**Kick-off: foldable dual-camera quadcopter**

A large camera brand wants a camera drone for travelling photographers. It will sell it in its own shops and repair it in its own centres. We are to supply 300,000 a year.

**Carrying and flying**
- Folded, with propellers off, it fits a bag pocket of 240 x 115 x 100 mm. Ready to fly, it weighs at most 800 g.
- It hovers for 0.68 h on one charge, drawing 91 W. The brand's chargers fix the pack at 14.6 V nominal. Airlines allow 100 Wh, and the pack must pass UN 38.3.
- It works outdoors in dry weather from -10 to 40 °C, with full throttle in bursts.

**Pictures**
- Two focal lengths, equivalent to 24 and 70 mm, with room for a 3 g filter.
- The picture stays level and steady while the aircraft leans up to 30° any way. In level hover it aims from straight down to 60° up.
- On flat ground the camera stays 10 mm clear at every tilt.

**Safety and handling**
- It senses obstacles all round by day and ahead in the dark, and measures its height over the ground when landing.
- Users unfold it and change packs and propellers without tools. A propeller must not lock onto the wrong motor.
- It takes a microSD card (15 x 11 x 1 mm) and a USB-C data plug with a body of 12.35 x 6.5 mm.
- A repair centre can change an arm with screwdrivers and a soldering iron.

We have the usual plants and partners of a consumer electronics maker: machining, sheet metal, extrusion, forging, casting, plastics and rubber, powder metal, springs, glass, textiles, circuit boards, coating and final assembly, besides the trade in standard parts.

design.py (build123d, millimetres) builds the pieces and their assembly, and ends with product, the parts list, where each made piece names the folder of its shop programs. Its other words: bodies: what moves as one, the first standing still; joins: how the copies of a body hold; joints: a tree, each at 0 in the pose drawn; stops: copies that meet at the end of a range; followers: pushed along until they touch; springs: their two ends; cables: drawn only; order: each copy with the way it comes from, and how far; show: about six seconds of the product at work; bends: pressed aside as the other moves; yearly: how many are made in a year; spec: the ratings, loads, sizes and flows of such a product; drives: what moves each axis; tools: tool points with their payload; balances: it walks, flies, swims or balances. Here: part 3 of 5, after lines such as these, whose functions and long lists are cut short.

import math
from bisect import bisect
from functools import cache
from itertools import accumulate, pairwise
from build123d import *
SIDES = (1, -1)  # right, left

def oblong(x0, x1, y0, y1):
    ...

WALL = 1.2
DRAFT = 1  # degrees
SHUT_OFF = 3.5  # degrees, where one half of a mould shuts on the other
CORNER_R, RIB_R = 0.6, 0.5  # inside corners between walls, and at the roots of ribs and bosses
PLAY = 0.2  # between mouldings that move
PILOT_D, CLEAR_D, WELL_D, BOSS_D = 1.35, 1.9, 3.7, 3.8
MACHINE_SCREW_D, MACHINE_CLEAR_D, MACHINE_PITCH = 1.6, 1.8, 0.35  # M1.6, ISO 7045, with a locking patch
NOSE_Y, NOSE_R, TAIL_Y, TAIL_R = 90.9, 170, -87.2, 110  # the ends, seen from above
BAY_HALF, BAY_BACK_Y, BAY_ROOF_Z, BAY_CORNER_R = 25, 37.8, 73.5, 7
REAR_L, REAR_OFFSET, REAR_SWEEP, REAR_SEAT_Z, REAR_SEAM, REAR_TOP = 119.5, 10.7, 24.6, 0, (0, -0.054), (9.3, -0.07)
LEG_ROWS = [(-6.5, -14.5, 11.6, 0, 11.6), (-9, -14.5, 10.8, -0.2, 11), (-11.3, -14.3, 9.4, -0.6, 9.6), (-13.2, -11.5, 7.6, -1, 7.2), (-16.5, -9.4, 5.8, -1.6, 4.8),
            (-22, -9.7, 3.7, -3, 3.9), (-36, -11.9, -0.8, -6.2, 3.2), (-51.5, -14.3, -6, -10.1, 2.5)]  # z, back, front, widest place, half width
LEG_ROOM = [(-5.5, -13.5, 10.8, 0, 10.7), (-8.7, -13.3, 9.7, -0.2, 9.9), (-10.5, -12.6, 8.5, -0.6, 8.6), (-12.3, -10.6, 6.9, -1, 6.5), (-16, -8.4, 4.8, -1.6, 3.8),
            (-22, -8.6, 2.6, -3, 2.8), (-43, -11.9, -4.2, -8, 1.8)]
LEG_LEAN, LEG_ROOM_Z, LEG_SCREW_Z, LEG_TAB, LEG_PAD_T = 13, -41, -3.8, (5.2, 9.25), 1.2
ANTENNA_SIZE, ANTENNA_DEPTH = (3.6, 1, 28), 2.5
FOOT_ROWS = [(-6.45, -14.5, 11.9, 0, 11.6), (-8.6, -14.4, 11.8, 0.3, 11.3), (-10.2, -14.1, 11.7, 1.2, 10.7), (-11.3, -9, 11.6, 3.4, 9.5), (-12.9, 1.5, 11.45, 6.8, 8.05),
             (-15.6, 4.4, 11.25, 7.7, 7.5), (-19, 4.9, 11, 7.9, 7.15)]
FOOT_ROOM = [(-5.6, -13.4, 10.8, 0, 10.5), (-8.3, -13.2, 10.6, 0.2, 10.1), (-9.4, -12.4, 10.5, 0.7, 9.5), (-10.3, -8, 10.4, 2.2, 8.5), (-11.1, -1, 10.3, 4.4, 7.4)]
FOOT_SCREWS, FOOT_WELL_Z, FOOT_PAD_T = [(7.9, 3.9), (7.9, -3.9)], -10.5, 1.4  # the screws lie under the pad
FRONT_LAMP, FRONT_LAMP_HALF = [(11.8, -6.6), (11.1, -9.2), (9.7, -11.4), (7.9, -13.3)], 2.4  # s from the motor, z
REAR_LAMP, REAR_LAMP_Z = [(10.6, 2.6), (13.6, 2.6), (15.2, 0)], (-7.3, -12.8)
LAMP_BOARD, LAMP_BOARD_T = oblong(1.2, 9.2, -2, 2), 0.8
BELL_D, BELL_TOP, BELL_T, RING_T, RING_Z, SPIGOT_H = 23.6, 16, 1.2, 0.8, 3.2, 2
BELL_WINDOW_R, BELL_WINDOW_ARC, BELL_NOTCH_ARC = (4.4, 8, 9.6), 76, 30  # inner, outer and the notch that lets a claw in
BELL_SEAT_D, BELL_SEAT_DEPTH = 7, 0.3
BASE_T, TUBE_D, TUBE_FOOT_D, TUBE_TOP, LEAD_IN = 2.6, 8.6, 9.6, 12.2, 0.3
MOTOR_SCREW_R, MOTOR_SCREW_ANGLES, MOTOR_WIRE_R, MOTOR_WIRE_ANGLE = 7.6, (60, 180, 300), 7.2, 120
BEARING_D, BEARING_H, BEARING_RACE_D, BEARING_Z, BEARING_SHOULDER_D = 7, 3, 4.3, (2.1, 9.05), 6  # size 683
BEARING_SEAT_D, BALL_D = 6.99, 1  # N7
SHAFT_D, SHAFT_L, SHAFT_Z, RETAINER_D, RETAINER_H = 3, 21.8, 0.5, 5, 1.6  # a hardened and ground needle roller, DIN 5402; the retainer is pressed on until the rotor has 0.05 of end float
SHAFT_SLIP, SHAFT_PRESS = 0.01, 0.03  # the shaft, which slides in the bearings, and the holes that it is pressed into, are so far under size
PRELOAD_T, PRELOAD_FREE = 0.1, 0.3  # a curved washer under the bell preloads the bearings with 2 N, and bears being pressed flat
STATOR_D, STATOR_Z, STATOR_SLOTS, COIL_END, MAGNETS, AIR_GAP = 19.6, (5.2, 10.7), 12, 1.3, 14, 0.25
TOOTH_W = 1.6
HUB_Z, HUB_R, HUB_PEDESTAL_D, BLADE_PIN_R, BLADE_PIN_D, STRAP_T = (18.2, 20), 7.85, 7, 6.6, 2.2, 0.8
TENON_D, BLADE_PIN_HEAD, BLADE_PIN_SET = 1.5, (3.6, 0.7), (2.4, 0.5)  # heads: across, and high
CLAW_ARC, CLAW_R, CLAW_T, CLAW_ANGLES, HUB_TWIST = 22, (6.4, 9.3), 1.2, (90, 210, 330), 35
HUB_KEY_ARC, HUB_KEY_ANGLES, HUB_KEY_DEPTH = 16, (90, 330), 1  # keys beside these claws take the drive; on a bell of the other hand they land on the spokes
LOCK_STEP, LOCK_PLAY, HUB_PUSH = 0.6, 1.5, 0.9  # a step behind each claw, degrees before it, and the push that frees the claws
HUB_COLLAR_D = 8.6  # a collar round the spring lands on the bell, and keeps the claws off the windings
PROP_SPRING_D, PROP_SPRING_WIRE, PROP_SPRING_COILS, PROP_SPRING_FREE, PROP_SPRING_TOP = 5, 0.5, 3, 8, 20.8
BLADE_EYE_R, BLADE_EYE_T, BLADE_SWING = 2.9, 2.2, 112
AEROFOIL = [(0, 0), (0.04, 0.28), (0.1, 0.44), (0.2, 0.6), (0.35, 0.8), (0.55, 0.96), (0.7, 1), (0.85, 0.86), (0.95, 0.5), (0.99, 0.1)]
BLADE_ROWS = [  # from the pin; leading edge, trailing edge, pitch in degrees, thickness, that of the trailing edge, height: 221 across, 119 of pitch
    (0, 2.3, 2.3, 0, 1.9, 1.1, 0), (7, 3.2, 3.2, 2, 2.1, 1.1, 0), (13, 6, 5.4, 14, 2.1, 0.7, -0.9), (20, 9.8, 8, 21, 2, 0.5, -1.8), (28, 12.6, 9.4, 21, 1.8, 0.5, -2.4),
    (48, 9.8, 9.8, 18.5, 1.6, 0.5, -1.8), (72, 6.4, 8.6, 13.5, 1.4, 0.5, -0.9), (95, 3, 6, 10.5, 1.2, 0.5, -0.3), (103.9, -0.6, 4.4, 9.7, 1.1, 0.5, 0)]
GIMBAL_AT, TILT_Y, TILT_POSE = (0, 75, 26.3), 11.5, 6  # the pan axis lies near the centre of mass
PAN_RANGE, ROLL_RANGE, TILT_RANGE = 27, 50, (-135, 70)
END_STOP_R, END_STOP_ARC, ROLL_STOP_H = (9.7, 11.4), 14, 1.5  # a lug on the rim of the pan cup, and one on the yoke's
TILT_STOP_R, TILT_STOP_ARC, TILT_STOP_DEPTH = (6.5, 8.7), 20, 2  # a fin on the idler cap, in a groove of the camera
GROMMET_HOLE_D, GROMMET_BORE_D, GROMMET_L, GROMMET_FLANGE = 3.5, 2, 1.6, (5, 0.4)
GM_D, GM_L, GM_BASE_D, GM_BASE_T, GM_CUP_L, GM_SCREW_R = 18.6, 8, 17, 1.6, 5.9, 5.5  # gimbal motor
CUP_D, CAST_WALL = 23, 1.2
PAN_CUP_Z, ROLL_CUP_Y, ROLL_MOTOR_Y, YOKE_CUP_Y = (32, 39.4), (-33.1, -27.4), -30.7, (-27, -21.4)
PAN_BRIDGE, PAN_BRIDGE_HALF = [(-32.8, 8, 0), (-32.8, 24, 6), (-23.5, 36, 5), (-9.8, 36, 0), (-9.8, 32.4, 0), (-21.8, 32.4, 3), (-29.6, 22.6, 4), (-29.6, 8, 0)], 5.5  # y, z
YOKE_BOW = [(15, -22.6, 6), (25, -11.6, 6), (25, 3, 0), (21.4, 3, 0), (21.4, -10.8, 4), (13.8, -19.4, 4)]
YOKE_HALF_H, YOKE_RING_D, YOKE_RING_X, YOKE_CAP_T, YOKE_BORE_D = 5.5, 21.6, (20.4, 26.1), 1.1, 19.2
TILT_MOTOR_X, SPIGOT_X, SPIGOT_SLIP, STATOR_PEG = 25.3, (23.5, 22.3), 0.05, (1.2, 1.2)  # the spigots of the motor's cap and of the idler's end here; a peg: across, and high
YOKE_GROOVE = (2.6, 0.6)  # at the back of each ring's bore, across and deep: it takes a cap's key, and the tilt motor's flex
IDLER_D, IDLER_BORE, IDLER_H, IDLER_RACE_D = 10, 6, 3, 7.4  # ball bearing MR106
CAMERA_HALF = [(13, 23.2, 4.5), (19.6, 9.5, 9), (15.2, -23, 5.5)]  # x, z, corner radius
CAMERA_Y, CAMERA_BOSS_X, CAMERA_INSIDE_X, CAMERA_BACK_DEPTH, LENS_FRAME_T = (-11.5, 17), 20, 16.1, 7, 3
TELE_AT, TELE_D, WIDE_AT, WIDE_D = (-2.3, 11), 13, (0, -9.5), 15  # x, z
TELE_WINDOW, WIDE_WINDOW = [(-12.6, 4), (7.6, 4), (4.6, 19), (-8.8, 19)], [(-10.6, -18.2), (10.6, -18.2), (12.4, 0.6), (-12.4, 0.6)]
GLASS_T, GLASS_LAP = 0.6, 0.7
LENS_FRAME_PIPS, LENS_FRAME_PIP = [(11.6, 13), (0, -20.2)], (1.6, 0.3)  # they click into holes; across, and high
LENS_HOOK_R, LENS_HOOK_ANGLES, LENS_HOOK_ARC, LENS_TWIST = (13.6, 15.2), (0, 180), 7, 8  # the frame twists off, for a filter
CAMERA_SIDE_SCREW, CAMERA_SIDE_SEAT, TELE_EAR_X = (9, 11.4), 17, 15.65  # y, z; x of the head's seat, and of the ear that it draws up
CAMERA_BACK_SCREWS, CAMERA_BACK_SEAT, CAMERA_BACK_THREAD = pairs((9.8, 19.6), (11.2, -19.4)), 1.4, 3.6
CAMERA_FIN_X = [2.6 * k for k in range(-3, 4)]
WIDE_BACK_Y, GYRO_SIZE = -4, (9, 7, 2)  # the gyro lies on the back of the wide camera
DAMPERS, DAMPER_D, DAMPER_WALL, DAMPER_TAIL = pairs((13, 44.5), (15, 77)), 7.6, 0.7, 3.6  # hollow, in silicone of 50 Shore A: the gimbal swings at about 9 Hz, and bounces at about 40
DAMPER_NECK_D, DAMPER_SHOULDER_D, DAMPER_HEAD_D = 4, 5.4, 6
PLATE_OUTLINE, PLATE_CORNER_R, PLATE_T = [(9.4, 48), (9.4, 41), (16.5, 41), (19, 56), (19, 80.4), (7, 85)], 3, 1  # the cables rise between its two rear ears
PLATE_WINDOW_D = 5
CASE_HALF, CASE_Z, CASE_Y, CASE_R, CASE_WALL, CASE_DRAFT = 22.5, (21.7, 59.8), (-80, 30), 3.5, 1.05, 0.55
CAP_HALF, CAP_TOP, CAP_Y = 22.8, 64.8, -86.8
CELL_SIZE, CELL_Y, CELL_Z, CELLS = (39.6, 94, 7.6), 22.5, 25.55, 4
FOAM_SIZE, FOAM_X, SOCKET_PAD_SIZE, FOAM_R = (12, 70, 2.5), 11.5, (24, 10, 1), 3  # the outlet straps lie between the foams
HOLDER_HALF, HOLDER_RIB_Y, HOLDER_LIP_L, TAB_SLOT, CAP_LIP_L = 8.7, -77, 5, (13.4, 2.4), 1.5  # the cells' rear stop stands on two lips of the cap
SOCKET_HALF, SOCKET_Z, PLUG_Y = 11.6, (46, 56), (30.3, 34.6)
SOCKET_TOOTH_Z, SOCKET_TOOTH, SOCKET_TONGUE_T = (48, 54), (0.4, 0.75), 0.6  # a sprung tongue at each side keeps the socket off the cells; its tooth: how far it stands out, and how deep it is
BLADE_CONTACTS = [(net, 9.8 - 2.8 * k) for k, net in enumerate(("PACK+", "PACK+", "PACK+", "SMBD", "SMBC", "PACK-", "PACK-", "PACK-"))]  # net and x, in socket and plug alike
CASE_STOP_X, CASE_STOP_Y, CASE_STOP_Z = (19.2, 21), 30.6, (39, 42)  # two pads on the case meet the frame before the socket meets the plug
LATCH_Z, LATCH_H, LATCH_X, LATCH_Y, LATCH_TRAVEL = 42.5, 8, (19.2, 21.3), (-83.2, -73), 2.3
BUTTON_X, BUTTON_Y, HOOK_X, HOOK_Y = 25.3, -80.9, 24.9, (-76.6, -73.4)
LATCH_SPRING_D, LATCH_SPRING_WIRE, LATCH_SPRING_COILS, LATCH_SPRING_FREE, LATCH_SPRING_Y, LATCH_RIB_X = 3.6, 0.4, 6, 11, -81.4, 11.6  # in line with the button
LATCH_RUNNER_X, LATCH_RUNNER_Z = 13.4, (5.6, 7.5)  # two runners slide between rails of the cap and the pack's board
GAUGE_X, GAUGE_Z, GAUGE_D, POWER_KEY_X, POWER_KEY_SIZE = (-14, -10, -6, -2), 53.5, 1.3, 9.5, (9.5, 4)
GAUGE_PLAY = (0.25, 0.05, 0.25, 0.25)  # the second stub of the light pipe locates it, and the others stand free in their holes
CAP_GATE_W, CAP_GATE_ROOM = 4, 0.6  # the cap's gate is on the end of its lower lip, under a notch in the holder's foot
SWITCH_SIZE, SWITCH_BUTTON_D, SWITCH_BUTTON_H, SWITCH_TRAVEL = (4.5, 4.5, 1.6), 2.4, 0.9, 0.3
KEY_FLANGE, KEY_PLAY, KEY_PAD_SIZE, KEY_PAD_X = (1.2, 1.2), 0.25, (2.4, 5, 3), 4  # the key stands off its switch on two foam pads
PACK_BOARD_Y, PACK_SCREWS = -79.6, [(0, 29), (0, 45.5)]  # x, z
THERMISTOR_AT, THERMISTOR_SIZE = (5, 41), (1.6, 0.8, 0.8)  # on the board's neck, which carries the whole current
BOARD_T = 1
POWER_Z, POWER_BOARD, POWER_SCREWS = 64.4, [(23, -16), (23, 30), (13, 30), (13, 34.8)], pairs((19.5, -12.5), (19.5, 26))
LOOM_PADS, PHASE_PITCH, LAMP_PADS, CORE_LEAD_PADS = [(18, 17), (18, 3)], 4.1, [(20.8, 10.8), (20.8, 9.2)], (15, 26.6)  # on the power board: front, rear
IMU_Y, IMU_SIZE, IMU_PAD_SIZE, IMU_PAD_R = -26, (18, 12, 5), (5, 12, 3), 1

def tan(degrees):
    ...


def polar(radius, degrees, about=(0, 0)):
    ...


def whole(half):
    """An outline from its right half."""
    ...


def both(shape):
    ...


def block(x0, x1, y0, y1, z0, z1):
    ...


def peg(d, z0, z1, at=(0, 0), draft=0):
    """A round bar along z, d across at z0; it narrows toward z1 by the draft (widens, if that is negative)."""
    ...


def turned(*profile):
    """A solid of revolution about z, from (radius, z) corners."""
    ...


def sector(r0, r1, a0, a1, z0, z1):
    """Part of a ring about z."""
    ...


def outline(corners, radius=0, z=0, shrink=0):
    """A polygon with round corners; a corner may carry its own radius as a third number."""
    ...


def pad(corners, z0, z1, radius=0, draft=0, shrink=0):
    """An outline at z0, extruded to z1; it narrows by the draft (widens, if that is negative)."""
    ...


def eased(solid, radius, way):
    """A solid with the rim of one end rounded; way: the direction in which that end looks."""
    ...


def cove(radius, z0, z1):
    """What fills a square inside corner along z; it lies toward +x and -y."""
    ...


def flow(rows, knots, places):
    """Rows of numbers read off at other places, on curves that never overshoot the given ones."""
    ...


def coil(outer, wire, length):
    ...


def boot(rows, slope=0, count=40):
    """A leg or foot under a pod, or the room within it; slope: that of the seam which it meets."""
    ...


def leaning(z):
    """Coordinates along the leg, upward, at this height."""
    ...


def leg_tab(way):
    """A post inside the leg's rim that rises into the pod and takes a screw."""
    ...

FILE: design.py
@cache
def make_front_leg():
    tip = LEG_ROWS[-1][0]
    with BuildPart() as room:
        add(boot(LEG_ROOM))
        add([leaning(LEG_ROOM_Z) * block(-20, 20, -20, 20, -20, 0), *map(leg_tab, SIDES)], mode=Mode.SUBTRACT)
    with BuildPart() as leg:
        add(boot(LEG_ROWS))
        add(room.part, mode=Mode.SUBTRACT)
        add([leg_tab(way) & block(-20, 20, -20, 20, LEG_ROWS[0][0] - 0.5, 5) for way in SIDES])
        add(leaning(LEG_ROOM_Z) * pad(oblong(-ANTENNA_SIZE[0] / 2, ANTENNA_SIZE[0] / 2, -ANTENNA_SIZE[1] / 2, ANTENNA_SIZE[1] / 2), 1, -ANTENNA_DEPTH, shrink=-0.05), mode=Mode.SUBTRACT)
        add(leaning(tip) * pad(oblong(-2, 2, -1, 1), -1, 6, 0.8, DRAFT), mode=Mode.SUBTRACT)
        add(Plane.YZ * pad([(-FRONT_LAMP_HALF - 0.02, FRONT_LAMP[-1][1]), (FRONT_LAMP_HALF + 0.02, FRONT_LAMP[-1][1]), (FRONT_LAMP_HALF + 0.14, -5), (-FRONT_LAMP_HALF - 0.14, -5)], 4, 14), mode=Mode.SUBTRACT)
        add([Plane.XZ * peg(PILOT_D, way * (LEG_TAB[0] - 1), way * (LEG_TAB[1] + 0.5), (0, LEG_SCREW_Z)) for way in SIDES], mode=Mode.SUBTRACT)
    return leg.part


@cache
def make_leg_pad():
    z, back, front, _, half = LEG_ROWS[-1]
    with BuildPart() as sole:
        add(pad(oblong(back + 0.2, front - 0.2, -half + 0.1, half - 0.1), z, z - LEG_PAD_T, half - 0.3, 18))
        add(leaning(z) * pad(oblong(-1.95, 1.95, -0.95, 0.95), -0.6, 2.5, 0.8, DRAFT))
    return sole.part


@cache
def make_front_lamp_lens():
    with BuildPart() as lens:
        with BuildSketch(Plane.XZ):
            with BuildLine():
                face = Spline(*FRONT_LAMP)
                back = Spline(*((s - 1.9, z) for s, z in FRONT_LAMP))
                Line(face @ 0, back @ 0)
                Line(face @ 1, back @ 1)
            make_face()
        extrude(amount=FRONT_LAMP_HALF, both=True)
    return lens.part


@cache
def make_rear_foot():
    sole, half = FOOT_ROWS[-1][0], REAR_LAMP[0][1]
    with BuildPart() as room:
        add(boot(FOOT_ROOM, REAR_SEAM[1]))
        add(pad(oblong(6, 9.9, -1.1, 1.1), FOOT_WELL_Z, sole + WALL, 0.8, DRAFT))
        add([peg(WELL_D + 1.6, FOOT_WELL_Z + WALL, -15, at, -DRAFT) for at in FOOT_SCREWS], mode=Mode.SUBTRACT)
    with BuildPart() as foot:
        add(boot(FOOT_ROWS, REAR_SEAM[1]))
        add(room.part, mode=Mode.SUBTRACT)
        add([peg(BOSS_D - 0.4, -8, FOOT_WELL_Z + 0.5, at) for at in FOOT_SCREWS])
        add([peg(WELL_D - 0.3, FOOT_WELL_Z, -25, at, -DRAFT) + peg(CLEAR_D, -12, -5, at) for at in FOOT_SCREWS], mode=Mode.SUBTRACT)
        add(pad(oblong(REAR_LAMP[0][0] - 1, 16, -half - 0.02, half + 0.02), REAR_LAMP_Z[1], -4, draft=-DRAFT), mode=Mode.SUBTRACT)
    return foot.part


@cache
def make_foot_pad():
    z, back, front, _, half = FOOT_ROWS[-1]
    with BuildPart() as sole:
        with BuildSketch(Plane.XY.offset(z)):
            with Locations(((back + front) / 2, 0)):
                SlotOverall(2 * half - 0.6, front - back - 0.3, rotation=90)
        extrude(amount=-FOOT_PAD_T)
        fillet(sole.edges().group_by(Axis.Z)[0], 0.8)
        add(peg(1.2, z - FOOT_PAD_T, z - FOOT_PAD_T + 0.2, ((back + front) / 2, 0)), mode=Mode.SUBTRACT)
    return sole.part


@cache
def make_rear_lamp_lens():
    with BuildPart() as lens:
        with BuildSketch(Plane.XY.offset(REAR_LAMP_Z[1])):
            Polygon(*((s, -t) for s, t in REAR_LAMP), *REAR_LAMP[1::-1], align=None)
        extrude(amount=REAR_LAMP_Z[0] - REAR_LAMP_Z[1])
    return lens.part


def make_lamp_board():
    return bare_board(LAMP_BOARD, [], LAMP_BOARD_T, 0.6)


def make_antenna():
    with BuildPart() as strip:
        Box(*ANTENNA_SIZE, align=(Align.CENTER, Align.CENTER, Align.MIN))
    return strip.part


# ---------------------------------------------------------------- rotors

BLADE_Z = HUB_Z[1] + 0.1 + BLADE_EYE_T / 2
STRAP_Z = HUB_Z[1] + BLADE_EYE_T + 0.2


@cache
def make_motor_base():
    with BuildPart() as base:
        with BuildSketch():
            Circle(BELL_D / 2 - 0.1)
            with PolarLocations(BELL_D / 2 + 0.6, 3):
                Circle(6.9, mode=Mode.SUBTRACT)
        extrude(amount=BASE_T)
        add(turned((0, 0), (TUBE_FOOT_D / 2, 0), (TUBE_FOOT_D / 2, STATOR_Z[0]), (TUBE_D / 2, STATOR_Z[0]), (TUBE_D / 2, TUBE_TOP - LEAD_IN), (TUBE_D / 2 - LEAD_IN, TUBE_TOP), (0, TUBE_TOP)))
        add(peg(BEARING_SHOULDER_D, 0, TUBE_TOP), mode=Mode.SUBTRACT)
        for mouth, floor, way in ((0, BEARING_Z[0] + BEARING_H, 1), (TUBE_TOP, BEARING_Z[1], -1)):
            add(turned((0, mouth), (BEARING_SEAT_D / 2 + LEAD_IN, mouth), (BEARING_SEAT_D / 2, mouth + way * LEAD_IN), (BEARING_SEAT_D / 2, floor), (0, floor)), mode=Mode.SUBTRACT)
        with PolarLocations(MOTOR_SCREW_R, 3, MOTOR_SCREW_ANGLES[0]):
            Hole(MACHINE_SCREW_D / 2)
    return base.part


def make_bearing_ring(inner, outer, height, outside):
    row = Solid.make_torus(inner / 2 + 0.1 if outside else outer / 2 + 0.3, BALL_D / 2 - 0.02 * outside, Plane.XY.offset(height / 2))
    with BuildPart() as ring:
        add(turned(*oblong(inner / 2, outer / 2, 0, height)))
        add(row, mode=Mode.ADD if outside else Mode.SUBTRACT)
    return ring.part


def teeth(outer, bore, count, tooth, shoe):
    """The outline of a stator: a ring, with so many T-shaped teeth."""
    with BuildSketch() as core:
        Circle(outer / 2)
        Circle(outer / 2 - shoe, mode=Mode.SUBTRACT)
        with PolarLocations(outer / 2, count, 180 / count):
            Rectangle(4 * shoe, 1.2, mode=Mode.SUBTRACT)
        with PolarLocations(outer / 4, count):
            Rectangle(outer / 2 - shoe, tooth)
        Circle(bore / 2 + 0.8)
        Circle(bore / 2, mode=Mode.SUBTRACT)
    return core.sketch


@cache
def make_stator_core():
    with BuildPart() as core:
        extrude(teeth(STATOR_D, TUBE_D + 0.04, STATOR_SLOTS, TOOTH_W, 0.7).moved(Location((0, 0, STATOR_Z[0]))), STATOR_Z[1] - STATOR_Z[0])
    return core.part


@cache
def make_stator_windings():
    """Twelve coils, and the ring of wire that links them underneath."""
    inner, outer, middle, height = TUBE_D / 2 + 0.9, STATOR_D / 2 - 0.95, sum(STATOR_Z) / 2, STATOR_Z[1] - STATOR_Z[0]
    loop = lambda r: outline(oblong(-r * tan(14), r * tan(14), middle - height / 2 - COIL_END, middle + height / 2 + COIL_END), 1.1, r)
    one = Plane.YZ * (Solid.make_loft([loop(inner), loop(outer)], ruled=True) - block(-TOOTH_W / 2, TOOTH_W / 2, *STATOR_Z, 0, STATOR_D))
    with BuildPart() as windings:
        add(turned(*oblong(inner + 0.4, inner + 1.4, STATOR_Z[0] - COIL_END - 0.3, STATOR_Z[0] - COIL_END + 0.6)))
        with PolarLocations(0, STATOR_SLOTS):
            add(one)
    return windings.part


@cache
def make_magnet_ring():
    inside = BELL_D / 2 - RING_T
    with BuildPart() as ring:
        add(turned(*oblong(inside, BELL_D / 2, RING_Z, BELL_TOP - BELL_T)))
        with PolarLocations(0, MAGNETS):
            add(sector(STATOR_D / 2 + AIR_GAP, inside + 0.1, -10, 10, STATOR_Z[0] - 0.5, STATOR_Z[1] + 0.5))
    return ring.part


@cache
def make_bell(hand=1):
    """hand: 1 turns counter-clockwise. The claws enter at the notches, pass under the steps, and spring up behind them at the windows' other ends."""
    under, lip, (inner, outer, notch) = BELL_TOP - BELL_T, BELL_D / 2 - RING_T - 0.02, BELL_WINDOW_R
    start = CLAW_ANGLES[0] - CLAW_ARC / 2 - HUB_KEY_ARC
    with BuildPart() as window:
        add([sector(inner, outer, start, start + BELL_WINDOW_ARC, under, BELL_TOP), sector(inner, notch, start + BELL_WINDOW_ARC - BELL_NOTCH_ARC, start + BELL_WINDOW_ARC, under, BELL_TOP)])
        fillet([e for e in window.edges().filter_by(Axis.Z) if abs(math.hypot(e.center().X, e.center().Y) - outer) > 0.1], 0.6)
    with BuildPart() as bell:
        with BuildSketch(Plane.XZ):
            Polygon((0, TUBE_TOP), (BEARING_RACE_D / 2, TUBE_TOP), (BEARING_RACE_D / 2, TUBE_TOP + 0.4), (3, TUBE_TOP + 0.6), (3.3, under), (lip - 1.1, under), (lip - 1, under - SPIGOT_H), (lip, under - SPIGOT_H),
                    (lip, under), (BELL_D / 2, under), (BELL_D / 2, BELL_TOP - 0.6), (BELL_D / 2 - 0.6, BELL_TOP), (BELL_SEAT_D / 2, BELL_TOP),
                    (BELL_SEAT_D / 2, BELL_TOP - BELL_SEAT_DEPTH), (0, BELL_TOP - BELL_SEAT_DEPTH), align=None)
        revolve(axis=Axis.Z)
        with PolarLocations(0, len(CLAW_ANGLES)):
            add(sector(outer, lip - 0.5, start + HUB_KEY_ARC + CLAW_ARC + LOCK_PLAY, start + BELL_WINDOW_ARC - BELL_NOTCH_ARC, under - LOCK_STEP, under))
            add(window.part, mode=Mode.SUBTRACT)
        add(peg(SHAFT_D - SHAFT_PRESS, 0, BELL_TOP), mode=Mode.SUBTRACT)
        if hand < 0:
            mirror(about=Plane.YZ, mode=Mode.REPLACE)
    return bell.part


def make_shaft():
    r = (SHAFT_D - SHAFT_SLIP) / 2
    with BuildPart() as shaft:
        add(turned((0, 0), (r - 0.2, 0), (r, 0.2), (r, SHAFT_L - 0.3), (r - 0.3, SHAFT_L), (0, SHAFT_L)))
    return shaft.part


def make_preload_washer():
    """As it is when free."""
    r, rise = BEARING_RACE_D / 2, PRELOAD_FREE - PRELOAD_T
    with BuildPart() as washer:
        with BuildSketch(Plane.XZ):
            with BuildLine():
                under, over = (ThreePointArc((-r - 0.01, z), (0, z + rise), (r + 0.01, z)) for z in (0, PRELOAD_T))
                Line(under @ 0, over @ 0)
                Line(under @ 1, over @ 1)
            make_face()
        extrude(amount=2 * r, both=True)
        add(turned(*oblong(SHAFT_D / 2 + 0.05, r, -1, 1)), mode=Mode.INTERSECT)
    return washer.part


def make_retainer():
    bore, r = (SHAFT_D - SHAFT_PRESS) / 2, RETAINER_D / 2
    with BuildPart() as collar:
        add(turned((bore, 0), (r, 0), (r, RETAINER_H - LEAD_IN), (r - LEAD_IN, RETAINER_H), (bore + 0.2, RETAINER_H), (bore, RETAINER_H - 0.2)))
    return collar.part


@cache
def make_hub(hand=1):
    catch, a0, a1 = BELL_TOP - BELL_T, -CLAW_ARC / 2, CLAW_ARC / 2
    hook = [(CLAW_R[0] - 0.15, HUB_Z[0] + 0.5), (CLAW_R[0], catch - CLAW_T), (CLAW_R[1] - 0.4, catch - CLAW_T), (CLAW_R[1], catch - CLAW_T + 0.4), (CLAW_R[1], catch), (HUB_R + 0.06, catch), (HUB_R - 0.01, HUB_Z[0] + 0.5)]
    wedge = pad([polar(r, a) for r, a in ((4, a0), (12, a0), (12, a1), (4, a1))], HUB_Z[0] + 1, catch - 2, draft=0.7, shrink=-0.04)
    claw = Solid.revolve(Face(Wire.make_polygon([(*polar(r, 2 * a0), z) for r, z in hook])), 2 * CLAW_ARC, Axis.Z) & wedge
    key = pad([polar(r, a) for r, a in ((4, a0 - HUB_KEY_ARC), (12, a0 - HUB_KEY_ARC), (12, a0 + 2), (4, a0 + 2))], HUB_Z[0] + 1, BELL_TOP - HUB_KEY_DEPTH, draft=0.7, shrink=-0.04)
    key &= turned((CLAW_R[0] - 0.15, HUB_Z[0] + 0.5), (CLAW_R[0], catch - CLAW_T), (HUB_R - 0.2, catch - CLAW_T), (HUB_R - 0.08, HUB_Z[0] + 0.5))
    with BuildPart() as hub:
        with BuildSketch(Plane.XY.offset(HUB_Z[0])):
            Circle(HUB_R)
            SlotCenterToCenter(2 * BLADE_PIN_R, 2 * BLADE_EYE_R - 0.8)
        extrude(amount=HUB_Z[1] - HUB_Z[0])
        add([peg(HUB_PEDESTAL_D, HUB_Z[1], STRAP_Z), peg(HUB_COLLAR_D, HUB_Z[0], BELL_TOP + HUB_PUSH, draft=DRAFT)])
        with PolarLocations(0, len(CLAW_ANGLES), CLAW_ANGLES[0]):
            add(claw)
        add([key.rotate(Axis.Z, angle) for angle in HUB_KEY_ANGLES])
        add([peg(PROP_SPRING_D + 0.4, BELL_TOP, PROP_SPRING_TOP), peg(SHAFT_D + 0.1, HUB_Z[0], STRAP_Z)], mode=Mode.SUBTRACT)
        with Locations((0, 0, PROP_SPRING_TOP)), PolarLocations(PROP_SPRING_D / 2 + 0.4, 3):  # crush ribs grip the spring's last turn
            Cylinder(0.44, 2 * PROP_SPRING_WIRE + 0.4, align=(Align.CENTER, Align.CENTER, Align.MAX))
        with GridLocations(2 * BLADE_PIN_R, 0, 2, 1):
            Hole(BLADE_PIN_D / 2 + 0.02, 40)
        if hand < 0:
            mirror(about=Plane.YZ, mode=Mode.REPLACE)
    return hub.part


def strap_outline():
    with BuildSketch() as strap:
        SlotCenterToCenter(2 * BLADE_PIN_R, 2 * BLADE_EYE_R)
        Circle(SHAFT_D / 2 + 0.1, mode=Mode.SUBTRACT)
        with GridLocations(2 * BLADE_PIN_R, 0, 2, 1):
            Circle(TENON_D / 2 + 0.05, mode=Mode.SUBTRACT)
    return strap.sketch


def make_strap():
    with BuildPart() as strap:
        extrude(strap_outline(), STRAP_T)
    return strap.part


def blade_pin_profile():
    """From the head, under the hub, to the shoulder at z = 0. The strap is staked down on the shoulder, so the blade stays free."""
    (across, high), grip = BLADE_PIN_HEAD, STRAP_Z - HUB_Z[0]
    return [(0, -grip - high), (across / 2, -grip - high), (across / 2, -grip), (BLADE_PIN_D / 2, -grip), (BLADE_PIN_D / 2, 0), (TENON_D / 2, 0)]


def make_blade_pin():
    across, high = BLADE_PIN_SET
    with BuildPart() as pin:
        add(turned(*blade_pin_profile(), (TENON_D / 2, STRAP_T), (across / 2, STRAP_T), (across / 2 - 0.3, STRAP_T + high), (0, STRAP_T + high)))
    return pin.part


def make_prop_spring():
    return coil(PROP_SPRING_D, PROP_SPRING_WIRE, PROP_SPRING_TOP - BELL_TOP + BELL_SEAT_DEPTH)


def blade_section(row, shares, camber=0.03):
    """Points of a blade's section: each is a share of the chord from the trailing edge, and how far it lies over the camber line."""
    s, lead, trail, pitch, *_, height = row
    bow = lambda u: camber * (lead + trail) * 4 * u * (1 - u) * min(pitch / 10, 1)
    return [(s, -trail + (lead + trail) * u, height + (-trail + (lead + trail) * u) * tan(pitch) + bow(u) + v) for u, v in shares]


@cache
def make_blade(hand=1):
    sections = []
    for row in flow(BLADE_ROWS, [row[0] for row in BLADE_ROWS], [BLADE_ROWS[-1][0] * k / 47 for k in range(48)]):
        thick, edge = row[4:6]
        upper = [(u, (edge + (thick - edge) * swell) / 2) for u, swell in AEROFOIL]
        shares = [*upper, (1, 0), *((u, -v) for u, v in upper[::-1])]
        skin = Edge.make_spline([Vector(p) for p in blade_section(row, shares)], parameters=[math.copysign(math.sqrt(1 - u), -v) for u, v in shares])
        sections.append(Wire([skin, Edge.make_line(skin @ 1, skin @ 0)]))
    with BuildPart() as blade:
        add(Solid.make_loft(sections))
        Cylinder(BLADE_EYE_R, BLADE_EYE_T)
        Hole(BLADE_PIN_D / 2 + 0.05)
        if hand < 0:
            mirror(about=Plane.XZ, mode=Mode.REPLACE)
    return blade.part


# ---------------------------------------------------------------- gimbal

PAN_MOTOR_Z = PAN_CUP_Z[0] + CAST_WALL + GM_L  # the back of the pan stator
GM_SCREWS = [polar(GM_SCREW_R, a) for a in (90, 210, 330)]


@cache
def make_gimbal_stator():
    """Base, bearing tube and wound stator; the base's back lies on z = 0."""
    with BuildPart() as stator:
        add([peg(GM_BASE_D, 0, GM_BASE_T), peg(7.2, 0, GM_L - 1.4)])
        extrude(teeth(GM_D - 3.2, 5.6, 9, 2.2, 0.8).moved(Location((0, 0, GM_BASE_T + 1.2))), 3)
        add([peg(3.1, 0, GM_L), *(peg(MACHINE_SCREW_D, 0, GM_BASE_T, at) for at in GM_SCREWS)], mode=Mode.SUBTRACT)
    return stator.part


@cache
def make_gimbal_rotor():
    """Steel cup with its magnet ring, and a hollow shaft."""
    mouth, r = GM_L - GM_CUP_L, GM_D / 2
    with BuildPart() as rotor:
        add(turned((1, 0.2), (1.5, 0.2), (1.5, GM_L - 1.4), (2.1, GM_L - 1.4), (2.1, GM_L - 0.8), (r - 1.35, GM_L - 0.8), (r - 1.35, mouth), (r, mouth), (r, GM_L), (1, GM_L)))
    return rotor.part


def pan_slot():
    """The slot in which the pan cup's lug swings."""
    half = PAN_RANGE + END_STOP_ARC / 2
    return [(*polar(r, 270 + half * u * way, GIMBAL_AT), 0.5) for r, way in ((END_STOP_R[0] - 0.6, 1), (END_STOP_R[1] + 0.6, -1)) for u in (-1, -0.5, 0, 0.5, 1)]


def make_gimbal_plate():
    with BuildPart() as plate:
        add(pad(whole(PLATE_OUTLINE), 0, PLATE_T, PLATE_CORNER_R))
        with Locations(*DAMPERS):
            Hole(DAMPER_NECK_D / 2)
        with Locations(*((x, GIMBAL_AT[1] - y) for x, y in GM_SCREWS)):
            Hole(MACHINE_CLEAR_D / 2)
        with Locations(GIMBAL_AT[:2]):
            Hole(PLATE_WINDOW_D / 2)
        add(pad(pan_slot(), 0, PLATE_T), mode=Mode.SUBTRACT)
    return plate.part


@cache
def make_damper():
    """A hollow ball between two necks; z = 0 is the top of the gimbal's plate. The tail draws the upper head through the bay's roof."""
    span, neck, head, shoulder = BAY_ROOF_Z - GIMBAL_AT[2] - PAN_MOTOR_Z - PLATE_T, DAMPER_NECK_D / 2, DAMPER_HEAD_D / 2, DAMPER_SHOULDER_D / 2
    wall, bore, foot, roof = DAMPER_WALL, DAMPER_NECK_D / 2 - DAMPER_WALL, -PLATE_T - 1.2, span + WALL
    with BuildPart() as damper:
        with BuildSketch(Plane.XZ):
            with BuildLine():
                Polyline((shoulder, 0), (neck, 0), (neck, -PLATE_T), (head, -PLATE_T), (head, foot + 0.6), (neck, foot), (bore, foot), (bore, wall), (shoulder - wall / 2, wall))
                ThreePointArc((shoulder - wall / 2, wall), (DAMPER_D / 2 - wall, span / 2), (shoulder - wall / 2, span - wall))
                Polyline((shoulder - wall / 2, span - wall), (bore, span - wall), (bore, roof + 0.3), (0, roof + 1), (0, roof + 2 + DAMPER_TAIL), (0.7, roof + 2 + DAMPER_TAIL), (0.9, roof + 2),
                         (head, roof + 0.6), (head, roof), (neck, roof), (neck, span), (shoulder, span))
                ThreePointArc((shoulder, span), (DAMPER_D / 2, span / 2), (shoulder, 0))
            make_face()
        revolve(axis=Axis.Z)
    return damper.part


def make_grommet():
    """z = 0 is the face that its flange lies on."""
    (across, high), r, bore = GROMMET_FLANGE, GROMMET_HOLE_D / 2 + 0.1, GROMMET_BORE_D / 2
    with BuildPart() as grommet:
        add(turned((bore, -GROMMET_L), (r - 0.25, -GROMMET_L), (r, 0.4 - GROMMET_L), (r, 0), (across / 2, 0), (across / 2, high), (bore + 0.3, high), (bore, high - 0.3)))
    return grommet.part


def lug(z0, z1, travel=0, grow=0):
    """An end stop on a cup's rim, or the notch that it swings in."""
    return sector(END_STOP_R[0] - grow, END_STOP_R[1] + grow, 270 - END_STOP_ARC / 2 - travel, 270 + END_STOP_ARC / 2 + travel, z0, z1)


def waisted(corners, half, draft):
    """An outline that is widest on z = 0, and drawn in toward both ends."""
    return Solid.make_loft([outline(corners, 0, z, abs(z) * tan(draft)) for z in (-half, 0, half)], ruled=True)


ALONG_Y = Plane((0, 0, 0), x_dir=(1, 0, 0), z_dir=(0, 1, 0))  # z forward, y down


@cache
def make_pan_arm():
    r, (low, high), (back, front) = CUP_D / 2, PAN_CUP_Z, ROLL_CUP_Y
    with BuildPart() as arm:
        add(turned((0, low - 0.6), (r - 0.8, low), (r, low + 0.8), (r, high), (0, high)))
        add(ALONG_Y * turned((0, back), (r - 1, back), (r, back + 1), (r, front), (0, front)))
        add([Plane.YZ * waisted(PAN_BRIDGE, PAN_BRIDGE_HALF, 2), lug(high, PAN_MOTOR_Z + PLATE_T)])
        add(ALONG_Y * lug(YOKE_CUP_Y[0] - ROLL_STOP_H - PLAY, front + 0.1, ROLL_RANGE, 0.7), mode=Mode.SUBTRACT)
        add(peg(GM_D + 0.05, low + CAST_WALL, high + 1, draft=-DRAFT), mode=Mode.SUBTRACT)
        add(ALONG_Y * (peg(GM_BASE_D + 0.1, ROLL_MOTOR_Y, front) + peg(GM_D + 0.8, ROLL_MOTOR_Y + GM_BASE_T - 0.2, front + 1)), mode=Mode.SUBTRACT)
        add([ALONG_Y * peg(MACHINE_CLEAR_D, back - 1, front, at) for at in GM_SCREWS] + [ALONG_Y * peg(GROMMET_HOLE_D, back - 1, front)], mode=Mode.SUBTRACT)
    return arm.part


def yoke_bore(x, shrink=0):
    """A ring's bore with its groove, from its mouth to this place along the tilt axis; in a cap's coordinates."""
    (across, deep), mouth, r = YOKE_GROOVE, YOKE_RING_X[1] + 0.1, YOKE_BORE_D / 2
    return peg(YOKE_BORE_D - 2 * shrink, mouth, x, draft=0.7) + pad(oblong(-r - deep, 1 - r, -across / 2, across / 2), mouth, x, draft=0.7, shrink=shrink)


@cache
def make_yoke():
    r, (inner, outer), (back, front) = YOKE_RING_D / 2, YOKE_RING_X, YOKE_CUP_Y
    bow = [*YOKE_BOW, *((-x, y, radius) for x, y, radius in YOKE_BOW[::-1])]
    on_tilt = Plane.YZ.shift_origin((0, TILT_Y, 0))
    with BuildPart() as yoke:
        add(waisted(bow, YOKE_HALF_H, 2.5))
        add(ALONG_Y * turned((0, back), (CUP_D / 2, back), (CUP_D / 2, front - 1), (CUP_D / 2 - 1, front), (0, front + 0.8)))
        add(ALONG_Y * lug(back, back - ROLL_STOP_H))
        add(both(on_tilt * turned((0, inner), (r - 1.5, inner), (r, inner + 0.4), (r, outer), (0, outer))))
        add(ALONG_Y * (peg(GM_D + 0.05, ROLL_MOTOR_Y + GM_L, back - 1, draft=-DRAFT) + peg(GROMMET_HOLE_D, back, 0)), mode=Mode.SUBTRACT)
        add(both(on_tilt * yoke_bore(inner - 1)), mode=Mode.SUBTRACT)
        add(both(waisted(oblong(inner - 1, inner + 0.8, YOKE_BOW[2][1] - 6, YOKE_BOW[2][1] + 0.8), r, -DRAFT)), mode=Mode.SUBTRACT)  # the flat cables leave the rings here
    return yoke.part


@cache
def make_yoke_cap(idler):
    """z runs outward along the tilt axis. One cap carries the tilt stator, the other a slotted axle that passes the camera's cable."""
    outer, r, gap = YOKE_RING_X[1], YOKE_RING_D / 2, YOKE_GROOVE[0] / 2 + 0.2
    with BuildPart() as cap:
        add([turned((0, outer), (r, outer), (r, outer + 0.4), (r - 0.6, outer + YOKE_CAP_T), (0, outer + YOKE_CAP_T)), yoke_bore(SPIGOT_X[idler], SPIGOT_SLIP / 2)])
        add([peg(GM_BASE_D + SPIGOT_SLIP, TILT_MOTOR_X, CAMERA_BOSS_X, draft=-0.7), pad(oblong(-r, -GM_SCREW_R, -gap, gap), TILT_MOTOR_X, CAMERA_BOSS_X, draft=-0.7)], mode=Mode.SUBTRACT)
        if idler:
            add(peg(IDLER_RACE_D, CAMERA_BOSS_X, TILT_MOTOR_X, draft=-2) + peg(IDLER_BORE - 0.08, CAMERA_BOSS_X - IDLER_H, CAMERA_BOSS_X))
            fin = [polar(r, way * TILT_STOP_ARC / 2) for way in SIDES for r in TILT_STOP_R[::way]]
            add(pad(fin, CAMERA_BOSS_X - TILT_STOP_DEPTH + 0.3, TILT_MOTOR_X, draft=-1.5, shrink=0.05))
            add(pad(oblong(-5, 1, -1, 1), TILT_MOTOR_X, CAMERA_BOSS_X - IDLER_H - 1, 0.9, -DRAFT), mode=Mode.SUBTRACT)
        else:
            add([peg(STATOR_PEG[0], TILT_MOTOR_X, TILT_MOTOR_X - STATOR_PEG[1], (x, -y), 2) for x, y in GM_SCREWS])  # in the stator's screw holes
    return cap.part


def facing(corners, y0, y1, radius=0, draft=0, shrink=0):
    """An outline in x and z, extruded along y."""
    return Plane.XZ * pad(corners, -y0, -y1, radius, draft, shrink)


def corner(x, z, r, y0, y1, draft):
    """A corner of the camera, round a screw."""
    return facing(oblong(x - r, x + 8, *sorted((z - math.copysign(r, z), z + math.copysign(8, z)))), y0, y1, r, draft)


def camera_room(depth):
    back, front = CAMERA_Y
    return facing(whole(CAMERA_HALF), back - 1, front - depth, draft=1.2, shrink=depth) & facing(oblong(-CAMERA_INSIDE_X, CAMERA_INSIDE_X, -30, 30), back - 2, front, draft=DRAFT, shrink=depth - CAST_WALL)


def lens_hooks(behind, ahead, y0, y1, grow=0):
    """Parts of a ring at the lens frame's two hooks; behind and ahead: the degrees by which they reach past a hook's stem."""
    return [Plane.XZ * sector(LENS_HOOK_R[0] - grow, LENS_HOOK_R[1] + grow, a - LENS_HOOK_ARC + behind, a + ahead, -y0, -y1) for a in LENS_HOOK_ANGLES]


@cache
def make_camera_housing():
    back, front = CAMERA_Y
    with BuildPart() as room:
        add(camera_room(CAST_WALL))
        for x, z in CAMERA_BACK_SCREWS[::2]:  # the corners are filled, for the screws
            add(both(corner(x, z, 1.7, back - 2, front, -0.7)), mode=Mode.SUBTRACT)
    with BuildPart() as housing:
        add(facing(whole(CAMERA_HALF), back, front, draft=1.2))
        add(both(Plane.YZ * peg(YOKE_RING_D - 0.4, CAMERA_BOSS_X, 15, draft=-2)))
        add(room.part, mode=Mode.SUBTRACT)
        add(Plane.YZ * (peg(GM_D + 0.05, TILT_MOTOR_X - GM_L, 25) + peg(GM_D - 3, 13, 25, draft=-DRAFT)), mode=Mode.SUBTRACT)
        add(Plane.YZ * (peg(IDLER_D + 0.03, IDLER_H - CAMERA_BOSS_X, -25) + peg(IDLER_D - 1.4, -13, -25, draft=-DRAFT)), mode=Mode.SUBTRACT)
        groove = (-TILT_RANGE[1] - TILT_STOP_ARC / 2, -TILT_RANGE[0] + TILT_STOP_ARC / 2)
        add(Plane.YZ * sector(TILT_STOP_R[0] - 0.3, TILT_STOP_R[1] + 0.3, *groove, -CAMERA_BOSS_X, TILT_STOP_DEPTH - CAMERA_BOSS_X), mode=Mode.SUBTRACT)
        add(lens_hooks(-LENS_TWIST - 0.6, 0.3, front - 2, front + 1, 0.15), mode=Mode.SUBTRACT)
        add(both(Plane.YZ * (peg(WELL_D - 0.2, CAMERA_SIDE_SEAT, 25, CAMERA_SIDE_SCREW) + peg(MACHINE_CLEAR_D, 13, 25, CAMERA_SIDE_SCREW))), mode=Mode.SUBTRACT)
        add([Plane.XZ * peg(d, -front - 1, -front + 2, at) for at, d in ((TELE_AT, TELE_D), (WIDE_AT, WIDE_D), *((at, LENS_FRAME_PIP[0]) for at in LENS_FRAME_PIPS))], mode=Mode.SUBTRACT)
        add([Plane.XZ * peg(MACHINE_SCREW_D, -back, -back - CAMERA_BACK_THREAD, at) for at in CAMERA_BACK_SCREWS], mode=Mode.SUBTRACT)
    return housing.part


@cache
def make_camera_back():
    rim = CAMERA_Y[0]
    end = rim - CAMERA_BACK_DEPTH
    with BuildPart() as room:
        add(facing(whole(CAMERA_HALF), rim + 1, end + CAST_WALL, draft=18, shrink=CAST_WALL - 0.3))
        add([post for at in CAMERA_BACK_SCREWS[::2] for post in both(corner(*at, WELL_D / 2 + 1, rim + 1.1, end, -2))], mode=Mode.SUBTRACT)
    with BuildPart() as cover:
        add(facing(whole(CAMERA_HALF), rim, end, draft=18))
        add([facing(oblong(x - 0.75, x + 0.75, -21.4, 21.6), end + 4.5, end - 1.5, 0.4, 1.5) for x in CAMERA_FIN_X if abs(x) < 7] +
            [facing(oblong(x - 0.75, x + 0.75, -15.4, 15.4), end + 4.5, end - 1.5, 0.4, 1.5) for x in CAMERA_FIN_X if abs(x) > 7])
        add(room.part, mode=Mode.SUBTRACT)
        add([notch for at in CAMERA_BACK_SCREWS[::2] for notch in both(corner(*at, WELL_D / 2 - 0.1, rim - CAMERA_BACK_SEAT, end - 2, -2))], mode=Mode.SUBTRACT)
        add([Plane.XZ * peg(MACHINE_CLEAR_D, -rim - 2, -end, at) for at in CAMERA_BACK_SCREWS], mode=Mode.SUBTRACT)
    return cover.part

@cache
def make_lens_frame():
    seat = CAMERA_Y[1]
    with BuildPart() as bezel:
        add(facing(whole(CAMERA_HALF), seat, seat + LENS_FRAME_T, draft=25, shrink=(seat - CAMERA_Y[0]) * tan(1.2)))
        for window in (TELE_WINDOW, WIDE_WINDOW):
            add([facing(window, seat, seat + LENS_FRAME_T + 0.1, 1.6, -12), facing(window, seat, seat + GLASS_T, 1.6, shrink=-GLASS_LAP - 0.05)], mode=Mode.SUBTRACT)
        add([Plane.XZ * peg(LENS_FRAME_PIP[0] - 0.04, -seat, -seat + LENS_FRAME_PIP[1], at, 45) for at in LENS_FRAME_PIPS])
        add(lens_hooks(0, 0, seat - CAST_WALL, seat) + lens_hooks(0, LENS_TWIST - 2, seat - 2 * CAST_WALL, seat - CAST_WALL))  # stems and toes
    return bezel.part


def make_glass(window):
    with BuildPart() as glass:
        add(facing((TELE_WINDOW, WIDE_WINDOW)[window], CAMERA_Y[1], CAMERA_Y[1] + GLASS_T, 1.6, shrink=-GLASS_LAP))
    return glass.part


def lens_barrel(at, d, length):
    """A barrel that bears on the inside of the housing's front wall, with its front element sunk in it."""
    face, r = CAMERA_Y[1] - 0.2, d / 2 - 0.03
    wall = CAMERA_Y[1] - CAST_WALL
    body = turned((0, face - length), (r + 1, face - length), (r + 1, wall), (r, wall), (r, face), (r - 1, face), (r - 2.6, face - 1.2), (r - 4, face - 0.6), (0, face - 0.35))
    return (ALONG_Y * body).translate((at[0], 0, at[1]))


@cache
def make_tele_camera():
    (x, z), (y, ear) = TELE_AT, CAMERA_SIDE_SCREW
    with BuildPart() as camera:
        add([lens_barrel(TELE_AT, TELE_D, 18), facing(oblong(x - 7.5, x + 7.5, z - 7.5, z + 6.2), -11.4, 0, 1.5)])
        add(Plane.YZ * pad(oblong(y - 2, y + 2, ear - 2.4, ear + 1.3), -TELE_EAR_X, TELE_EAR_X, 0.6))
        add(both(Plane.YZ * peg(MACHINE_SCREW_D, TELE_EAR_X - 4, TELE_EAR_X, CAMERA_SIDE_SCREW)), mode=Mode.SUBTRACT)
    return camera.part


@cache
def make_wide_camera():
    x, z = WIDE_AT
    with BuildPart() as camera:
        add([lens_barrel(WIDE_AT, WIDE_D, 14), facing(oblong(x - 11, x + 11, z - 7.6, z + 10), WIDE_BACK_Y, 5, 2)])
    return camera.part


def make_gyro():
    return slab(GYRO_SIZE, 0.5)


# ---------------------------------------------------------------- battery


def case_taper(y):
    return (y - CASE_Y[0]) * tan(CASE_DRAFT)


def case_body(depth=0):
    return facing(oblong(-CASE_HALF, CASE_HALF, *CASE_Z), CASE_Y[0] - bool(depth), CASE_Y[1] - depth, CASE_R, CASE_DRAFT, depth)


def latch_notch(y0, y1, grow=0):
    return both(facing(oblong(LATCH_X[1] - 1, 30, LATCH_Z - LATCH_H / 2 - 0.15, LATCH_Z + LATCH_H / 2 + 0.15), y0, y1, draft=-SHUT_OFF, shrink=-grow))


@cache
def make_battery_case():
    with BuildPart() as room:
        add(case_body(CASE_WALL))
        add(both(facing(oblong(14, 15, 20, 62), CELL_Y, CASE_Y[1], draft=-0.6)), mode=Mode.SUBTRACT)  # ribs that the cells stand against
        fillet(room.edges().filter_by_position(Axis.Y, CELL_Y + 1, CASE_Y[1]).filter_by(lambda edge: edge.center().Y > CASE_Y[1] - WALL or 13 < abs(edge.center().X) < 16), RIB_R)
    with BuildPart() as case:
        add(case_body())
        add(facing(oblong(-CASE_HALF, CASE_HALF, CASE_Z[1] - 2 * CASE_R, CAP_TOP - 0.2), CASE_Y[0], CASE_Y[0] + CASE_WALL, CASE_R, 3))  # closes the taller cap
        add(Pos(0, CASE_Y[0] + CASE_WALL, CASE_Z[1] - case_taper(CASE_Y[0] + CASE_WALL + RIB_R)) * Plane((0, 0, 0), x_dir=(0, 1, 0), z_dir=(-1, 0, 0)).location * cove(RIB_R, CASE_R - CASE_HALF, CASE_HALF - CASE_R))
        add(both(facing(oblong(*CASE_STOP_X, *CASE_STOP_Z), CASE_Y[1], CASE_STOP_Y, draft=3)))
        add(room.part, mode=Mode.SUBTRACT)
        (low, high), (reach, deep) = SOCKET_TOOTH_Z, SOCKET_TOOTH
        add(both(facing(oblong(SOCKET_HALF - 1, 14.3, low - 0.2, high + 0.2), CASE_Y[1] - 0.5, CASE_Y[1] - 2.1, draft=DRAFT)))  # the stops that the socket's teeth catch; they reach into the ribs
        add([*latch_notch(HOOK_Y[1] + 0.15, CASE_Y[0] - 1), facing(oblong(-SOCKET_HALF, SOCKET_HALF, *SOCKET_Z), 26, 32, 1, shrink=-0.05)], mode=Mode.SUBTRACT)
        add(both(facing(oblong(SOCKET_HALF - 1, SOCKET_HALF + reach + 0.1, low - 0.1, high + 0.1), CASE_Y[1] - deep - 0.05, CASE_Y[1] + 2, draft=-DRAFT)), mode=Mode.SUBTRACT)
    return case.part


def cap_body(depth=0):
    section = facing(oblong(-CAP_HALF, CAP_HALF, CASE_Z[0], CAP_TOP), CASE_Y[0] + bool(depth), CAP_Y - 1, CASE_R + 0.3, 3, depth - 0.05 * bool(depth))
    return section & peg(2 * (TAIL_R - depth), 0, 80, (0, CAP_Y + TAIL_R))


def key_outline(grow):
    w, h = POWER_KEY_SIZE
    return oblong(POWER_KEY_X - w / 2 - grow, POWER_KEY_X + w / 2 + grow, GAUGE_Z - h / 2 - grow, GAUGE_Z + h / 2 + grow)


CAP_INSIDE_Y = CAP_Y + WALL + 1.2  # a flat land behind the lamps and the key
CAP_LIPS = [(CASE_Z[0] + CASE_WALL + 0.08, CASE_Z[0] + CASE_WALL + 1.35), (CASE_Z[1] - CASE_WALL - 1.35, CASE_Z[1] - CASE_WALL - 0.08)]  # from z to z
CELLS_BACK_Y, CELLS_TOP = CELL_Y - CELL_SIZE[1], CELL_Z + CELLS * CELL_SIZE[2]


@cache
def make_battery_cap():
    with BuildPart() as room:
        add(eased(cap_body(WALL), RIB_R, (0, -1, 0)))
        add(facing(oblong(-16.5, 16.5, GAUGE_Z - 3.6, GAUGE_Z + 3.6), CAP_INSIDE_Y, CAP_Y, 1), mode=Mode.SUBTRACT)
        add(facing(oblong(-12.1, 12.1, 15, CASE_Z[0] + CASE_WALL + 1.4), CASE_Y[0], CAP_Y, draft=-DRAFT), mode=Mode.SUBTRACT)
        add(facing(oblong(-HOLDER_HALF, HOLDER_HALF, *CAP_LIPS[1]), CASE_Y[0], CAP_Y, draft=-0.6), mode=Mode.SUBTRACT)
        for way in SIDES:  # the latches' rails: a floor under each runner, and a wall beside it
            inner, across = LATCH_RUNNER_Z[0] - 0.15, lambda *reach: sorted(LATCH_Z + way * z for z in reach)
            add(both(facing(oblong(LATCH_RIB_X - 1, 30, *across(inner - 0.5, inner + 1.2)), LATCH_Y[0] - 0.15, CAP_Y, draft=-0.6)), mode=Mode.SUBTRACT)
            add(both(facing(oblong(LATCH_RIB_X - 1, LATCH_X[0] - LATCH_TRAVEL - 0.3, *across(inner - 1, inner)), PACK_BOARD_Y - BOARD_T - 0.4, CAP_Y, draft=-0.6)), mode=Mode.SUBTRACT)
    with BuildPart() as cap:
        add(cap_body())
        add(room.part, mode=Mode.SUBTRACT)
        add([Plane.XZ * peg(BOSS_D, -PACK_BOARD_Y + BOARD_T, -CAP_Y - 0.7, at, -DRAFT) for at in PACK_SCREWS])
        fillet(cap.edges(Select.NEW), RIB_R)
        add(both(facing(oblong(LATCH_RIB_X - 1.35, LATCH_RIB_X, LATCH_Z - 3.5, LATCH_Z + 3.5), LATCH_SPRING_Y + 2.5, CAP_Y + 1.3, draft=-0.6, shrink=0.06)))
        add([facing(oblong(-HOLDER_HALF, HOLDER_HALF, *lip), CASE_Y[0] + CAP_LIP_L, CASE_Y[0]) for lip in CAP_LIPS])  # they locate the cap in the case
        add([Plane.XZ * peg(PILOT_D, -PACK_BOARD_Y, -CAP_Y - 1, at) for at in PACK_SCREWS] + [Plane.XZ * peg(GAUGE_D, 80, 90, (x, GAUGE_Z)) for x in GAUGE_X], mode=Mode.SUBTRACT)
        add([*latch_notch(LATCH_Y[0] - 0.15, CASE_Y[0] + 1), facing(key_outline(0.1), -80, -90, 2)], mode=Mode.SUBTRACT)
    return cap.part


@cache
def make_cell_holder():
    """A ribbed plate behind the cells, with a slot for each cell's tabs and a lip at each side; its feet stand on the cap."""
    back, side, low, high = CELLS_BACK_Y - WALL, CASE_HALF - CASE_WALL - 0.3, CAP_LIPS[0][0] + 0.15, CAP_LIPS[1][1] - 0.15
    plate = [(HOLDER_HALF, low, 0), (side, low, CASE_R), (side, CELLS_TOP - 0.1, 1), (HOLDER_HALF, CELLS_TOP - 0.1, 0), (HOLDER_HALF, high, 0)]
    with BuildPart() as holder:
        add(facing(whole(plate[1:]), back, CELLS_BACK_Y))
        add([facing(oblong(-HOLDER_HALF, HOLDER_HALF, *span), back, CASE_Y[0] + CAP_LIP_L, draft=0.6) for span in ((low, low + 1.4), (high - 1.4, high))])
        add(both(facing(oblong(HOLDER_HALF - 1.4, HOLDER_HALF - 0.1, low + 0.5, high - 0.5), back, HOLDER_RIB_Y, draft=0.6)))
        fillet(holder.edges().filter_by_position(Axis.Y, back - 0.01, back + 0.01).filter_by(lambda edge: abs(edge.center().X) < HOLDER_HALF - 1 and low + 1 < edge.center().Z < high - 1), RIB_R)
        add(both(Pos(HOLDER_HALF - 0.11, back) * cove(RIB_R, low, CELLS_TOP - 0.1)))
        add(both(facing(oblong(CELL_SIZE[0] / 2 + 0.1, side, CELL_Z + 2, CELLS_TOP - 2), CELLS_BACK_Y, CELLS_BACK_Y + HOLDER_LIP_L, draft=DRAFT)))
        add(facing(oblong(-CAP_GATE_W / 2 - 1, CAP_GATE_W / 2 + 1, low - 1, low + 2.4), CASE_Y[0] + CAP_LIP_L + CAP_GATE_ROOM, CASE_Y[0], draft=-5), mode=Mode.SUBTRACT)
        with BuildSketch(Plane.XZ.offset(-back)):
            with Locations((0, (CELL_Z + CELLS_TOP) / 2)), GridLocations(0, CELL_SIZE[2], 1, CELLS):
                SlotOverall(*TAB_SLOT)
        extrude(amount=-WALL, mode=Mode.SUBTRACT)
    return holder.part


@cache
def make_latch():
    """x outward, y upright, z toward the tail."""
    (inner, outer), h, face = LATCH_X, LATCH_H / 2, PACK_BOARD_Y - BOARD_T - 0.1
    along_x = lambda y0, y1, half, x0, x1, **how: Plane.YZ * pad(oblong(-half, half, -y1, -y0), x0, x1, **how)
    with BuildPart() as latch:
        add(along_x(*LATCH_Y, h + 1.3, inner, outer, radius=0.6))
        add(along_x(LATCH_Y[0], face, LATCH_RUNNER_Z[1], inner, outer, radius=0.3))
        add([Plane.YZ * pad(oblong(*sorted(way * z for z in LATCH_RUNNER_Z), -face, -LATCH_Y[0]), inner, LATCH_RUNNER_X, 0.3, 0.55) for way in SIDES])
        add([along_x(LATCH_Y[0], BUTTON_Y, h, outer, BUTTON_X, radius=0.6, draft=1.5), along_x(*HOOK_Y, h, outer, HOOK_X, draft=0.7)])
        add(Plane.XZ * pad([(CASE_HALF, -HOOK_Y[1] - 0.1), (HOOK_X + 0.1, -HOOK_Y[1] - 0.1), (HOOK_X + 0.1, -HOOK_Y[0] - 0.6)], -h - 1, h + 1), mode=Mode.SUBTRACT)  # lead-in
        add(Plane.YZ * peg(LATCH_SPRING_D - 2 * LATCH_SPRING_WIRE - 0.4, inner, LATCH_RIB_X + LATCH_TRAVEL, (0, -LATCH_SPRING_Y), 2))  # guides the spring, and ends the stroke
    return latch.part


def make_latch_spring():
    return coil(LATCH_SPRING_D, LATCH_SPRING_WIRE, LATCH_X[0] - LATCH_RIB_X)


@cache
def make_power_key():
    with BuildPart() as key:
        add([facing(key_outline(0), CAP_INSIDE_Y, CAP_Y + 0.2, 1.9), facing(key_outline(KEY_FLANGE[0]), CAP_INSIDE_Y, CAP_INSIDE_Y + KEY_FLANGE[1], 1.5)])
        add(Plane.XZ * peg(SWITCH_BUTTON_D, -CAP_INSIDE_Y, -PACK_BOARD_Y + BOARD_T + SWITCH_SIZE[2] + KEY_PLAY, (POWER_KEY_X, GAUGE_Z)))
    return key.part


@cache
def make_light_pipe():
    with BuildPart() as pipe:
        add(facing(oblong(GAUGE_X[0] - 1.6, GAUGE_X[-1] + 1.6, GAUGE_Z - 1.6, GAUGE_Z + 1.6), CAP_INSIDE_Y, CAP_INSIDE_Y + 1.5, 0.8))
        add([Plane.XZ * peg(GAUGE_D - play, -CAP_INSIDE_Y, -CAP_Y - x * x / (2 * TAIL_R), (x, GAUGE_Z)) for x, play in zip(GAUGE_X, GAUGE_PLAY)])
    return pipe.part


def slab(size, radius=0):
    """A bought block that stands on z = 0."""
    with BuildPart() as piece:
        add(pad(oblong(-size[0] / 2, size[0] / 2, -size[1] / 2, size[1] / 2), 0, size[2], radius))
    return piece.part


def make_power_switch():
    w, d, h = SWITCH_SIZE
    with BuildPart() as switch:
        add(slab((w, d, h - 0.5), 0.4))
        add(peg(SWITCH_BUTTON_D + 0.1, h - SWITCH_BUTTON_H - SWITCH_TRAVEL, h), mode=Mode.SUBTRACT)
    return switch.part


def make_switch_button():
    with BuildPart() as button:
        add(peg(SWITCH_BUTTON_D, SWITCH_SIZE[2] - SWITCH_BUTTON_H, SWITCH_SIZE[2]))
    return button.part


def make_cell():
    with BuildPart() as cell:
        Box(*CELL_SIZE, align=(Align.CENTER, Align.MAX, Align.MIN))
        fillet(cell.edges().filter_by(Axis.Y), 1.8)
    return cell.part


def make_foam():
    return slab(FOAM_SIZE, FOAM_R)


def make_thermistor():
    return slab(THERMISTOR_SIZE)


def make_key_pad():
    return slab(KEY_PAD_SIZE, IMU_PAD_R)


def make_socket_pad():
    return slab(SOCKET_PAD_SIZE, FOAM_R)


def contact_blades(grow):
    return [block(x - 0.3 - grow, x + 0.3 + grow, CASE_Y[1] - 5 - 10 * grow, PLUG_Y[0] + 0.1, SOCKET_Z[0] + 2 - grow, SOCKET_Z[1] - 2 + grow) for _, x in BLADE_CONTACTS]


def make_battery_socket():
    inside, front, half, root = CASE_Y[1] - CASE_WALL, CASE_Y[1], SOCKET_HALF, CELL_Y + SOCKET_PAD_SIZE[2] + 1.2
    (low, high), (reach, deep), inner = SOCKET_TOOTH_Z, SOCKET_TOOTH, SOCKET_HALF - SOCKET_TONGUE_T
    tongue = [(inner, root - 0.4), (half, root - 0.4), (half, front - deep), (half + reach, front - deep), (half + reach, front - 0.45), (half + 0.05, front), (inner, front)]
    with BuildPart() as socket:
        add([facing(oblong(-SOCKET_HALF, SOCKET_HALF, *SOCKET_Z), CELL_Y + SOCKET_PAD_SIZE[2], CASE_Y[1], 1), facing(oblong(-SOCKET_HALF - 1.5, SOCKET_HALF + 1.5, SOCKET_Z[0] - 1, SOCKET_Z[1] + 1), inside - 1.5, inside, 1)])
        add(both(block(inner - 0.45, half + 2, root, front + 1, low - 0.5, high + 0.5)), mode=Mode.SUBTRACT)
        add(both(pad(tongue, low, high)))
        add(contact_blades(0.05), mode=Mode.SUBTRACT)
    return socket.part


def make_battery_plug():
    with BuildPart() as plug:
        add([facing(oblong(-SOCKET_HALF - 1, SOCKET_HALF + 1, SOCKET_Z[0] - 1.5, POWER_Z), *PLUG_Y, 0.5), *contact_blades(0)])
    return plug.part


# ---------------------------------------------------------------- boards, cooling, sensors and screws


POWER_TOP, GAP_STRIP_Y = POWER_Z + BOARD_T, sum(y for _, y in LOOM_PADS) / 2
